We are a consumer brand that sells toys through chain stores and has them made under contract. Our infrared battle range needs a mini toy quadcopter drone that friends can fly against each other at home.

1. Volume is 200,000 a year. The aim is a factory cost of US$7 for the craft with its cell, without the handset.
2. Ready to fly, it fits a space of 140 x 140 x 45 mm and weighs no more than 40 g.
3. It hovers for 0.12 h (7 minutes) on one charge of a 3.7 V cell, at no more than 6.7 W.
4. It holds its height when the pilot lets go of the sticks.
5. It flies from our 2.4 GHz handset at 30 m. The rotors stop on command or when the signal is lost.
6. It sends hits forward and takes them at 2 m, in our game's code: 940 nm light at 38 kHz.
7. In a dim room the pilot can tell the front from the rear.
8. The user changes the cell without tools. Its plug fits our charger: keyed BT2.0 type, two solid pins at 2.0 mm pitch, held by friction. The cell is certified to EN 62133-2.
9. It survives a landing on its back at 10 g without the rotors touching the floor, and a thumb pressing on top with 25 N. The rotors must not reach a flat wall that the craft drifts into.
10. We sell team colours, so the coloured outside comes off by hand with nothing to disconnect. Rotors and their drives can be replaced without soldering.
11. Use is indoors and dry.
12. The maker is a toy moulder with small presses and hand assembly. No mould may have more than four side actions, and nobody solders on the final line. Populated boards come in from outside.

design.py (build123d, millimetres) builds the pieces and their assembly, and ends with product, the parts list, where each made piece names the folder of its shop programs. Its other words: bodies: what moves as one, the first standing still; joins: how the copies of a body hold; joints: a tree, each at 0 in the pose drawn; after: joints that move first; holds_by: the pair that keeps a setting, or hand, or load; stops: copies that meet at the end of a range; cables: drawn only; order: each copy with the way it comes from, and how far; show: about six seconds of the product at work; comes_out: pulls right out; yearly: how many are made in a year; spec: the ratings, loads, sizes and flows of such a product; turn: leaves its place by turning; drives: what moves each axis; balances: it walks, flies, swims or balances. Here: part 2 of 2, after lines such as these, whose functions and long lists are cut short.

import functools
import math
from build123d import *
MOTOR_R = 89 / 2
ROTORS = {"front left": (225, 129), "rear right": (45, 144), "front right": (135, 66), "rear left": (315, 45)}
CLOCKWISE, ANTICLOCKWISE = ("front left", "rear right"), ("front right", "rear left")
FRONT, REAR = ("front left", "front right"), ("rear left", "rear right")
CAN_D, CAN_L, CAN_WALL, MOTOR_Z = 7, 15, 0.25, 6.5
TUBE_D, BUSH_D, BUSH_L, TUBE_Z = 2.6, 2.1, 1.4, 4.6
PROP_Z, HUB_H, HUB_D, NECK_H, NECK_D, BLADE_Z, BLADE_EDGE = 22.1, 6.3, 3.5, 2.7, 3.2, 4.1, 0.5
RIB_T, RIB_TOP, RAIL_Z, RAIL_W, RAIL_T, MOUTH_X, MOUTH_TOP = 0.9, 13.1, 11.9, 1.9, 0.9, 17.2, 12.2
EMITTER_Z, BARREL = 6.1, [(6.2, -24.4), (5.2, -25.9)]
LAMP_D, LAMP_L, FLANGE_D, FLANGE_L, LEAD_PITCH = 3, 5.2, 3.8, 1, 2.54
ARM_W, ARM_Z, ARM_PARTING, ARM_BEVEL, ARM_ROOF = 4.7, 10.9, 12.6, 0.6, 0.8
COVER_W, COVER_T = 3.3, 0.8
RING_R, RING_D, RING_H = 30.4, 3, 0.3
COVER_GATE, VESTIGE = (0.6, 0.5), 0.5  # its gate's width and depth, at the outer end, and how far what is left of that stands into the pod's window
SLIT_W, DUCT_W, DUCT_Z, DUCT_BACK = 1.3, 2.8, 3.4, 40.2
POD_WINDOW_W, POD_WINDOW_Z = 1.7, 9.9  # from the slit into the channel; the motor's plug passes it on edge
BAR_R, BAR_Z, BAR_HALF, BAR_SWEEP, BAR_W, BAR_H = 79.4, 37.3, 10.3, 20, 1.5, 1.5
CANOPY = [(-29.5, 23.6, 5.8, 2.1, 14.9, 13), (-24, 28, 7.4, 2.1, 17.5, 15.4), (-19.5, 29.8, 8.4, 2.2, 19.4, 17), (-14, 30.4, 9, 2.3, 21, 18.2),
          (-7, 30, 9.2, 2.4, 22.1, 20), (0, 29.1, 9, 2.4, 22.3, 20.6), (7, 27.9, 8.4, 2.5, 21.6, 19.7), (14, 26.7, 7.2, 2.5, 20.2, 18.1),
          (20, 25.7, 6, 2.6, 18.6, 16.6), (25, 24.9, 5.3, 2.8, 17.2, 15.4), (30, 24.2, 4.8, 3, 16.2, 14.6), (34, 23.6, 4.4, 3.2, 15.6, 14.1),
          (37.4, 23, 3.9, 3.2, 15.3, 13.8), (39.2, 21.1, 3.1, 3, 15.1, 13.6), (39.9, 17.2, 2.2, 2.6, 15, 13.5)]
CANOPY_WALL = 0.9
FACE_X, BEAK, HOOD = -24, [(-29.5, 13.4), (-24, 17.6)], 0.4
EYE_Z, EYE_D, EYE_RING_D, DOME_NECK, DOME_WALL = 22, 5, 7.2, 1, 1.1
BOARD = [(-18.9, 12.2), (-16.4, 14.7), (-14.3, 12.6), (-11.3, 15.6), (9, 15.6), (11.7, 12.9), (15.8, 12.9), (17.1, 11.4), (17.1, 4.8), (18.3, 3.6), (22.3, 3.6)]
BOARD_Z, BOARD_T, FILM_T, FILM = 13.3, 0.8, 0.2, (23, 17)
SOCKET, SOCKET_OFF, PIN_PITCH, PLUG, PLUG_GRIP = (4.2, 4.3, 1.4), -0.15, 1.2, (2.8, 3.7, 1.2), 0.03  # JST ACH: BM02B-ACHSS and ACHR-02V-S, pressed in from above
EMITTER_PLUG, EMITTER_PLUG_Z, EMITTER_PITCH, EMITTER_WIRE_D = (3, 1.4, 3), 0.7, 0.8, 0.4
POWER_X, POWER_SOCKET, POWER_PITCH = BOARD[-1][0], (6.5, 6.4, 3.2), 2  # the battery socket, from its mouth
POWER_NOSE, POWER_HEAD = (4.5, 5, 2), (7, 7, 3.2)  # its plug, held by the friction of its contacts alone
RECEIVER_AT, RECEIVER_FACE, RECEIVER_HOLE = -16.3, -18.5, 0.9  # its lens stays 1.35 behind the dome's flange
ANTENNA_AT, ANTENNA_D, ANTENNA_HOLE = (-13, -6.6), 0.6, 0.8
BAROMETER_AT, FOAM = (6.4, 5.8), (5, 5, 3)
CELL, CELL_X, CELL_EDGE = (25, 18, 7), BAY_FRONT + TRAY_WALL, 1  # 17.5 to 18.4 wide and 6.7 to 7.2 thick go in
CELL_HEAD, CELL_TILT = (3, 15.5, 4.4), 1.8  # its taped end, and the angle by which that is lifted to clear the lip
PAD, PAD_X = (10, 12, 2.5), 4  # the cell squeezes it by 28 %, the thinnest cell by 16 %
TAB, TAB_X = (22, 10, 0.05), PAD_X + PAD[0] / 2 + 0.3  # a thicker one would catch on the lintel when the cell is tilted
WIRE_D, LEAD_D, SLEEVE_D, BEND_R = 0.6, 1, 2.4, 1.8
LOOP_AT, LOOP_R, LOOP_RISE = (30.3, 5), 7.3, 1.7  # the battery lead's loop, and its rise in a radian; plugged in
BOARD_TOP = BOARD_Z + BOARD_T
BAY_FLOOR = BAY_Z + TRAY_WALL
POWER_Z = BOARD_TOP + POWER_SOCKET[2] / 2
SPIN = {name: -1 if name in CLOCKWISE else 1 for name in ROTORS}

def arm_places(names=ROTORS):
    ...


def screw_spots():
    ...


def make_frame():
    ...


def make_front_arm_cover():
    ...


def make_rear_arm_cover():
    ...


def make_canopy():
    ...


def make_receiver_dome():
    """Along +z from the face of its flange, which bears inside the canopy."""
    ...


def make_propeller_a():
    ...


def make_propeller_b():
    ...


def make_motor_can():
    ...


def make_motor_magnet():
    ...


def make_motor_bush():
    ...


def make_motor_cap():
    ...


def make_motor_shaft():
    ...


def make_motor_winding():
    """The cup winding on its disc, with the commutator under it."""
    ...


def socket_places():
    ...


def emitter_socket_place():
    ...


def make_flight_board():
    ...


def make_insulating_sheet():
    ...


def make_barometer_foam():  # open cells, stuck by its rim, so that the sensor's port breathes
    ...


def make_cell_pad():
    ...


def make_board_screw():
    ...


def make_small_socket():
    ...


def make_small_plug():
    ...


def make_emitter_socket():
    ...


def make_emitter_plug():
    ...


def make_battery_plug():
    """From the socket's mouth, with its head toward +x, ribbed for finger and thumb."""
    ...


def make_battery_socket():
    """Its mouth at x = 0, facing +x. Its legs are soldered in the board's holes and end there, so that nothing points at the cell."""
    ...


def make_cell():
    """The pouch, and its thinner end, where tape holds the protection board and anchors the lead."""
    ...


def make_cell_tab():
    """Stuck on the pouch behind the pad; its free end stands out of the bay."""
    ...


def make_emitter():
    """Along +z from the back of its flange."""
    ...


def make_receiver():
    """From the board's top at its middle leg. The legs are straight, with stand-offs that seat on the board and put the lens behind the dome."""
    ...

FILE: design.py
def make_antenna():
    """A quarter wave at 2.4 GHz, from the board's top; it lies back under the spine."""
    with BuildPart() as wire:
        with BuildLine():
            FilletPolyline((0, 0, -1.5), (0, 0, 4.5), (3, 4.5, 11.4), (20, 6, 10.8), radius=2.5)
        with BuildSketch(Plane.XY.offset(-1.5)):
            Circle(ANTENNA_D / 2)
        sweep()
    return wire.part


def rotor_places(z, names=ROTORS, blades=False):
    return [Rot(0, 0, ROTORS[name][0]) * Pos(MOTOR_R, 0, z) * Rot(0, 0, ROTORS[name][1] - ROTORS[name][0] if blades else 0) for name in names]


if __name__ == "__main__":
    front_cover, rear_cover, prop_a, prop_b = make_front_arm_cover(), make_rear_arm_cover(), make_propeller_a(), make_propeller_b()
    can, magnet, bush, cap, shaft, winding = make_motor_can(), make_motor_magnet(), make_motor_bush(), make_motor_cap(), make_motor_shaft(), make_motor_winding()
    screw, socket, plug = make_board_screw(), make_small_socket(), make_small_plug()
    assembly = Compound(children=[
        Location() * make_frame(),  # Frame-1
        Location() * make_canopy(),  # Canopy-1
        Location((FACE_X + CANOPY_WALL + 0.15, 0, EYE_Z), (0, -90, 0)) * make_receiver_dome(),  # Receiver dome-1
        *[place * Pos(RING_R, 0, ARM_Z) * front_cover for place in arm_places(FRONT)],  # Front arm cover
        *[place * Pos(RING_R, 0, ARM_Z) * rear_cover for place in arm_places(REAR)],  # Rear arm cover
        *[place * prop_a for place in rotor_places(PROP_Z, CLOCKWISE, blades=True)],  # Propeller A
        *[place * prop_b for place in rotor_places(PROP_Z, ANTICLOCKWISE, blades=True)],  # Propeller B
        *[place * can for place in rotor_places(MOTOR_Z)],  # Motor can
        *[place * magnet for place in rotor_places(MOTOR_Z)],  # Motor magnet
        *[place * bush for z in (TUBE_Z, CAN_L - BUSH_L) for place in rotor_places(MOTOR_Z + z)],  # Motor bush
        *[place * cap for place in rotor_places(MOTOR_Z)],  # Motor cap
        *[place * shaft for place in rotor_places(MOTOR_Z)],  # Motor shaft
        *[place * winding for place in rotor_places(MOTOR_Z)],  # Motor winding
        Location((0, 0, BOARD_Z)) * make_flight_board(),  # Flight board-1
        Location(((CELL_X + MOUTH_X) / 2, 0, BOARD_Z - FILM_T)) * make_insulating_sheet(),  # Insulating sheet-1
        Location((PAD_X, 0, BOARD_Z - FILM_T - PAD[2])) * make_cell_pad(),  # Cell pad-1
        Location((*BAROMETER_AT, BOARD_TOP)) * make_barometer_foam(),  # Barometer foam-1
        *[Location((*at, BOARD_TOP)) * screw for at in screw_spots()],  # Board screw
        *[place * socket for place in socket_places().values()],  # Small socket
        *[place * plug for place in socket_places().values()],  # Small plug
        emitter_socket_place() * make_emitter_socket(),  # Emitter socket-1
        emitter_socket_place() * make_emitter_plug(),  # Emitter plug-1
        Location((POWER_X, 0, BOARD_TOP)) * make_battery_socket(),  # Battery socket-1
        Location((POWER_X, 0, POWER_Z)) * make_battery_plug(),  # Battery plug-1
        Location((CELL_X, 0, BAY_FLOOR)) * make_cell(),  # Cell-1
        Location((TAB_X, 0, BAY_FLOOR + CELL[2])) * make_cell_tab(),  # Cell tab-1
        Location((BARREL[-1][1] + FLANGE_L, 0, EMITTER_Z), (0, -90, 0)) * make_emitter(),  # Emitter-1
        Location((RECEIVER_AT, 0, BOARD_TOP)) * make_receiver(),  # Receiver-1
        Location((*ANTENNA_AT, BOARD_TOP)) * make_antenna(),  # Antenna-1
    ])


def wire(finish, d, *points, start="frame"):
    """A lead through these places, each with its direction: the first on the body named, the rest on the frame."""
    through = [["frame" if k else start, [round(v, 2) for v in at], [round(v, 3) for v in Vector(way).normalized()]] for k, (at, way) in enumerate(points)]
    return {"d": d, "finish": finish + " plastic", "through": through}


def into_plug(name, pin):
    """Where a lead enters its plug, and its direction there."""
    place = socket_places()[name] * Pos(pin * PIN_PITCH / 2, SOCKET_OFF - SOCKET[1] / 2, SOCKET[2] - PLUG[2] / 2)
    return place.position, (Rot(place.orientation) * Pos(0, 1, 0)).position


def motor_lead(name, pin, finish):
    """From the rear cap round the foot, up the duct, along the arm past the cover's peg, and up through the root's window to its plug."""
    t, duct, low = pin * 0.31, DUCT_BACK + 0.42, ARM_Z + COVER_T + 0.45
    arm_way = [((duct + 2 * BEND_R, t, MOTOR_Z), (0, 0, -1)), ((duct + BEND_R, t, MOTOR_Z - BEND_R), (-1, 0, 0)), ((duct, t, MOTOR_Z), (0, 0, 1)),
               ((duct, t, 11.1), (0, 0, 1)), ((duct - BEND_R, t, 11.1 + BEND_R), (-1, 0, 0)), ((RING_R + 3.5, pin * 0.7, low), (-1, pin * 0.15, 0)),
               ((RING_R, pin, low), (-1, 0, 0)), ((RING_R - 3, pin * 0.75, low), (-1, -pin * 0.1, 0))]
    arm_way += [((22.8, pin * 0.45, 13.4), (-1, 0, 0.35)), ((19.8, pin * 0.45, 14.6), (-1, 0, 0.3))] if name in FRONT else [((21.6, pin * 0.45, 13.1), (-1, 0, 0.4)), ((18.6, pin * 0.45, 14.6), (-1, 0, 0.35))]
    turn = Rot(0, 0, ROTORS[name][0])
    return wire(finish, WIRE_D, *(((turn * Pos(at)).position, (turn * Pos(to)).position) for at, to in arm_way), into_plug(name, pin))


def emitter_lead(pin, finish):
    """From the lamp's leg up out of the nose box, past the board's front edge, and in a bow down into its plug."""
    leg, y, front = BARREL[-1][1] + FLANGE_L + 4, pin * LEAD_PITCH / 2, BOARD[0][0] - 0.9
    top = (emitter_socket_place() * Pos(pin * EMITTER_PITCH / 2, 0, EMITTER_PLUG_Z + EMITTER_PLUG[2])).position
    return wire(finish, EMITTER_WIRE_D, ((leg, y, EMITTER_Z), (1, 0, 0)), ((leg + 2, y + 0.3, EMITTER_Z + 2.1), (0, 0.3, 1)),
                ((front, top.Y - 2.2, BOARD_Z - 0.6), (0, 0.6, 1)), ((front, top.Y - 0.8, top.Z - 0.6), (0, 0.2, 1)),
                ((top.X - BEND_R, top.Y - 0.2, top.Z + BEND_R), (1, 0.1, 0)), (top, DOWN))


def sleeve_way(across=0):
    """The sleeved length of the battery lead, or a wire that far off its middle: a loop under the tail, with the slack to draw the plug."""
    (x, y), r, low = LOOP_AT, LOOP_R + across, BAY_FLOOR + CELL[2] / 2
    spot = lambda a: ((x + r * math.cos(a), y + r * math.sin(a), low + LOOP_RISE * (math.pi - a)), (math.sin(a), -math.cos(a), LOOP_RISE / r))
    return [spot(math.radians(angle)) for angle in (180, 120, 60, 0)]


def battery_lead(pin, finish):
    """From the corner of the cell's taped end through the sleeve to the plug."""
    return wire(finish, LEAD_D, ((CELL_X + CELL[0], -6 - pin * LEAD_D / 2, BAY_FLOOR + CELL[2] / 2), (1, 0, 0)), *sleeve_way(-pin * LEAD_D / 2),
                ((POWER_X + POWER_HEAD[0], pin * POWER_PITCH / 2, POWER_Z), (-1, 0, 0)), start="cell")


def copies(piece, count):
    return [f"{piece}-{k + 1}" for k in range(count)]


def motor_parts(k):
    return [f"Motor {part}-{k}" for part in ("can", "magnet", "bush", "cap", "shaft", "winding")] + [f"Motor bush-{k + 4}"]


def put(names, way, travel):
    return {"put": names, "from": way, "travel": travel}


UP, DOWN, AHEAD, ASTERN = [0, 0, 1], [0, 0, -1], [-1, 0, 0], [1, 0, 0]
PLUS, MINUS = -1, 1  # the side of a socket on which each pin stands
PROPELLERS = copies("Propeller A", 2) + copies("Propeller B", 2)
COVERS = copies("Front arm cover", 2) + copies("Rear arm cover", 2)
CELL_PIVOT = [CELL_X + CELL_EDGE, 0, BAY_FLOOR + CELL[2] - CELL_EDGE]
CELL_WAY = [math.cos(math.radians(CELL_TILT)), 0, math.sin(math.radians(CELL_TILT))]
# 14,000 rpm a volt and 1.1 ohm. Hover: 8 g a rotor at 23,000 rpm, 0.41 mN m, 1.8 A from the cell in all. Full throttle: 17 g at 1.2 A.
RATED_TORQUE, PEAK_TORQUE, TOP_RPM = 0.0005, 0.00078, 32000
MOTOR = "coreless DC motor 0715, 3.7 V 1.2 A, with leads"
BLACK = "#1d2226 plastic"

product = {
    "name": "Mini battle quadcopter",
    "yearly": 200000,
    "pieces": {
        "Frame": {"folder": "frame", "material": "PA6", "finish": BLACK},
        "Canopy": {"folder": "canopy", "material": "ABS", "finish": "#ff3010 plastic"},
        "Receiver dome": {"folder": "receiver_dome", "material": "PC", "finish": "#e6b4c3 plastic"},
        "Front arm cover": {"folder": "front_arm_cover", "material": "PA6", "finish": BLACK},
        "Rear arm cover": {"folder": "rear_arm_cover", "material": "PA6", "finish": BLACK},
        "Propeller A": {"folder": "propeller_a", "material": "PA6", "finish": BLACK},
        "Propeller B": {"folder": "propeller_b", "material": "PA6", "finish": BLACK},
        "Flight board": {"folder": "flight_board", "material": "FR4", "finish": "red"},
        "Insulating sheet": {"folder": "insulating_sheet", "material": "PET", "finish": "clear"},
        "Barometer foam": {"folder": "barometer_foam", "material": "foam", "finish": "dark grey foam"},
        "Cell pad": {"folder": "cell_pad", "material": "foam", "finish": "dark grey foam"},
        "Motor can": {"bought": MOTOR, "material": "steel", "finish": "nickel", "grams": 0.9},
        "Motor magnet": {"bought": MOTOR, "material": "neodymium magnet", "finish": "grey", "grams": 0.93},
        "Motor bush": {"bought": MOTOR, "material": "sintered bronze", "finish": "bronze", "grams": 0.03},
        "Motor cap": {"bought": MOTOR, "material": "PA6", "finish": "white plastic", "grams": 0.14},
        "Motor shaft": {"bought": MOTOR, "material": "steel", "finish": "steel", "grams": 0.12},
        "Motor winding": {"bought": MOTOR, "material": "copper", "finish": "copper", "grams": 0.55},
        "Board screw": {"bought": "TAPPING 1.4x4"},
        "Small socket": {"bought": "JST ACH socket BM02B-ACHSS, 2 pins, 1.2 pitch, 2.5 A", "material": "PA6", "finish": "white plastic", "grams": 0.04},
        "Small plug": {"bought": "JST ACH plug ACHR-02V-S, 2 pins, 1.2 pitch, 2.5 A", "material": "PA6", "finish": "white plastic", "grams": 0.02},
        "Emitter socket": {"bought": "JST SUR socket BM02B-SURS-TF, 2 pins, 0.8 pitch, 0.5 A", "material": "PA6", "finish": "white plastic", "grams": 0.03},
        "Emitter plug": {"bought": "JST SUR plug 02SUR-32S, 2 pins, 0.8 pitch, 0.5 A", "material": "PA6", "finish": "white plastic", "grams": 0.01},
        "Battery socket": {"bought": "1S battery socket, BT2.0 type, 2 solid pins, keyed, no lock, right angle, 9 A", "material": "PA6", "finish": "white plastic", "grams": 0.25},
        "Battery plug": {"bought": "1S battery plug, BT2.0 type, 2 poles, keyed, no lock, 9 A", "material": "PA6", "finish": "white plastic", "grams": 0.25},
        "Cell": {"bought": "lithium polymer cell 701825, 3.7 V 250 mAh 25C, with protection board, thermistor and lead", "material": "aluminium", "finish": "aluminium", "grams": 7.2},  # a soft pouch of laminated foil
        "Cell tab": {"bought": "polyester pull tab 22 x 10 x 0.05, sticky for 5 mm, put on by the cell's maker", "material": "PET", "finish": "clear", "grams": 0.02},
        "Emitter": {"bought": "infrared LED 3 mm, 940 nm, 0.02 W mean in pulses", "material": "epoxy", "finish": "clear", "grams": 0.1},
        "Receiver": {"bought": "infrared receiver module TSOP38238, 38 kHz, 3 V", "material": "epoxy", "finish": "black plastic", "grams": 0.3},
        "Antenna": {"bought": "insulated antenna wire 0.6 x 31", "material": "copper", "finish": "white plastic", "grams": 0.03},
    },
    "bodies": {"frame": ["Frame-1"], "cell": ["Cell-1", "Cell tab-1"], **{f"{name} rotor": [f"Motor shaft-{k}", f"Motor winding-{k}", PROPELLERS[k - 1]] for k, name in enumerate(ROTORS, 1)}},
    "joins": [
        ["Canopy-1", "Frame-1", "snap"],  # six barbs, 0.4 deep in their loops
        ["Receiver dome-1", "Canopy-1", "glue"],
        *[[name, "Frame-1", "press"] for name in [*COVERS, *copies("Motor can", 4)]],
        ["Emitter-1", "Frame-1", "glue"],
        *[[name, f"Motor shaft-{k}", "press"] for k, name in enumerate(PROPELLERS, 1)],
        *[[name, "Flight board-1", "solder"] for name in [*copies("Small socket", 4), "Emitter socket-1", "Battery socket-1", "Receiver-1", "Antenna-1"]],
        *[[plug, socket, "press"] for plug, socket in zip(copies("Small plug", 4), copies("Small socket", 4))],
        ["Emitter plug-1", "Emitter socket-1", "press"],
        ["Battery plug-1", "Battery socket-1", "press"],  # a friction plug, made to be drawn after every flight
        ["Insulating sheet-1", "Flight board-1", "glue"],
        ["Barometer foam-1", "Flight board-1", "glue"],
        ["Cell pad-1", "Insulating sheet-1", "glue"],
        ["Cell tab-1", "Cell-1", "glue"],
    ],
    "joints": [
        *[{"name": name, "type": "hinge", "on": "frame", "moves": f"{name} rotor", "at": list(place.position), "axis": UP} for name, place in zip(ROTORS, rotor_places(PROP_Z))],
        # The pad presses the cell's shoulder down behind the lip. To change it, its end is lifted against the pad, and it is drawn out by its tab.
        {"name": "cell", "type": "turn-slide", "on": "frame", "moves": "cell", "at": CELL_PIVOT, "axis": CELL_WAY, "about": [0, -1, 0],
         "range": {"turn": [0, CELL_TILT], "slide": [0, 46]}, "after": {"cell.turn": CELL_TILT}, "comes_out": True, "holds_by": ["Cell pad-1", "Cell-1"]},
    ],
    "stops": [{"joint": "cell.slide", "at": 0, "between": ["Cell-1", "Frame-1"]}],
    "drives": [{"joint": name, "by": [f"Motor can-{k}", f"Motor shaft-{k}"], "rated": RATED_TORQUE, "peak": PEAK_TORQUE, "speed": TOP_RPM * 6, "brake": False} for k, name in enumerate(ROTORS, 1)],
    "balances": True,
    # Rails. VBAT: the cell, 3.0 to 4.2 V, 1.8 A in hover and 5 A at full throttle, by the battery lead (AWG 24, guarded by the cell's protection board) to J1.
    # Its friction plug (9 A) is the main switch, and goes into the charger; its whole head stands outside the tray.
    # +3V0: regulator U5 from VBAT, 50 mA, for controller U1, inertial sensor U2, barometer U3, radio U4 and the receiver U6.
    # Motors: 1.2 A each at full throttle, from VBAT by AWG 28 leads and J2 to J5 (2.5 A) to the low-side transistors Q1 to Q4 (5 A), flyback diodes D1 to D4.
    # Shunts R16 to R19 (50 milliohms) under the transistors give each motor's current to an analogue input of U1: 60 mV at full throttle, 160 mV (3.2 A) blocked.
    # U1 reads them in every pulse, holds each motor under 1.5 A rms by its duty, and takes 2.5 A for 50 ms as a blocked rotor: the winding has then warmed by under 3 K.
    # Emitter: 70 mA pulses from VBAT by R6, J6 (0.5 A), AWG 32 leads and Q5. J6 is of another series and pitch than J2 to J5, so that it can't be swapped with them.
    # Lights: blue D5 and D6 in the tray's holes, red D7 and D8 under the battery socket, behind the tray. No brakes and no encoders.
    # Stop: U1 drops all four gates on the handset's command, a lost signal or a blocked rotor; resistors hold them low in a reset.
    # The firmware that does this, and that flies the craft, is left out
    "cables": [
        *[motor_lead(name, pin, finish) for name in ROTORS for pin, finish in zip((PLUS, MINUS), ("red", "blue") if name in CLOCKWISE else ("white", "black"))],
        emitter_lead(PLUS, "red"), emitter_lead(MINUS, "black"), battery_lead(PLUS, "red"), battery_lead(MINUS, "black"),
        wire("black", SLEEVE_D, *sleeve_way()),
    ],
    "order": [
        {"put": ["Frame-1"]},
        # Motors and emitter come tested, with their plugs on. A motor's plug (2.8 x 1.2) goes first, on edge, down the pod's slit and through its window (3.6 x 1.5),
        # then from under the arm up through the root's window (3.1 x 1.5); the leads lie into the open channel. The emitter's plug (3 x 1.4) goes through the holder's bore.
        *[put(motor_parts(k), UP, 18) for k in range(1, 5)],
        # A cover comes up a little inboard, so that its gate's vestige passes the duct; it moves out into the pod's window, and is pressed home.
        *[{"put": [name], "path": [[0, 0, POD_WINDOW_Z - ARM_Z - 0.2], list((place * Pos(-VESTIGE, 0)).position), [0, 0, -14]]} for name, place in zip(COVERS, arm_places(FRONT + REAR))],
        put(["Emitter-1"], AHEAD, 12),
        {"group": "board", "steps": [
            {"put": ["Flight board-1"]},
            put([*copies("Small socket", 4), "Emitter socket-1", "Battery socket-1", "Receiver-1"], UP, 10),
            put(["Barometer foam-1"], UP, 10),
            put(["Antenna-1"], UP, 15),
            put(["Insulating sheet-1"], DOWN, 5),
            put(["Cell pad-1"], DOWN, 10)]},
        put(["@board"], UP, 25),
        put(copies("Board screw", 4), UP, 35),
        put([*copies("Small plug", 4), "Emitter plug-1"], UP, 42),
        {"group": "canopy", "steps": [{"put": ["Canopy-1"]}, {"put": ["Receiver dome-1"], "path": [[6, 0, 0], [0, 0, -15]]}]},
        put(["@canopy"], UP, 60),
        put(PROPELLERS, UP, 30),
        {"group": "pack", "steps": [{"put": ["Cell-1"]}, put(["Cell tab-1"], UP, 10)]},
        {**put(["@pack"], CELL_WAY, 30), "turn": {"at": CELL_PIVOT, "axis": [0, -1, 0], "angle": CELL_TILT}},
        put(["Battery plug-1"], ASTERN, 8),
    ],
    "show": [
        {"light": True, "seconds": 0.5},
        {"move": {name: 360 * way for name, way in SPIN.items()}, "seconds": 1.5},
        {"move": {name: 2520 * way for name, way in SPIN.items()}, "seconds": 3, "steady": True},
        {"move": {name: 2880 * way for name, way in SPIN.items()}, "seconds": 1.5},
    ],
    # Loads: a landing on its back at 10 g, a quarter of it on each guard, and a thumb that clips the canopy on.
    "spec": {"size": [122, 122, 38], "grams": 32, "volts": 3.7, "watts": 6.7, "run_hours": 0.12,
             "loads": [{"on": "Frame-1", "newtons": 0.8, "way": DOWN, "at": list((arm_places()[0] * Pos(BAR_R, 0, BAR_Z)).position)},
                       {"on": "Canopy-1", "newtons": 25, "way": DOWN, "at": [CANOPY[4][0], 0, CANOPY[4][1]]}]},
}
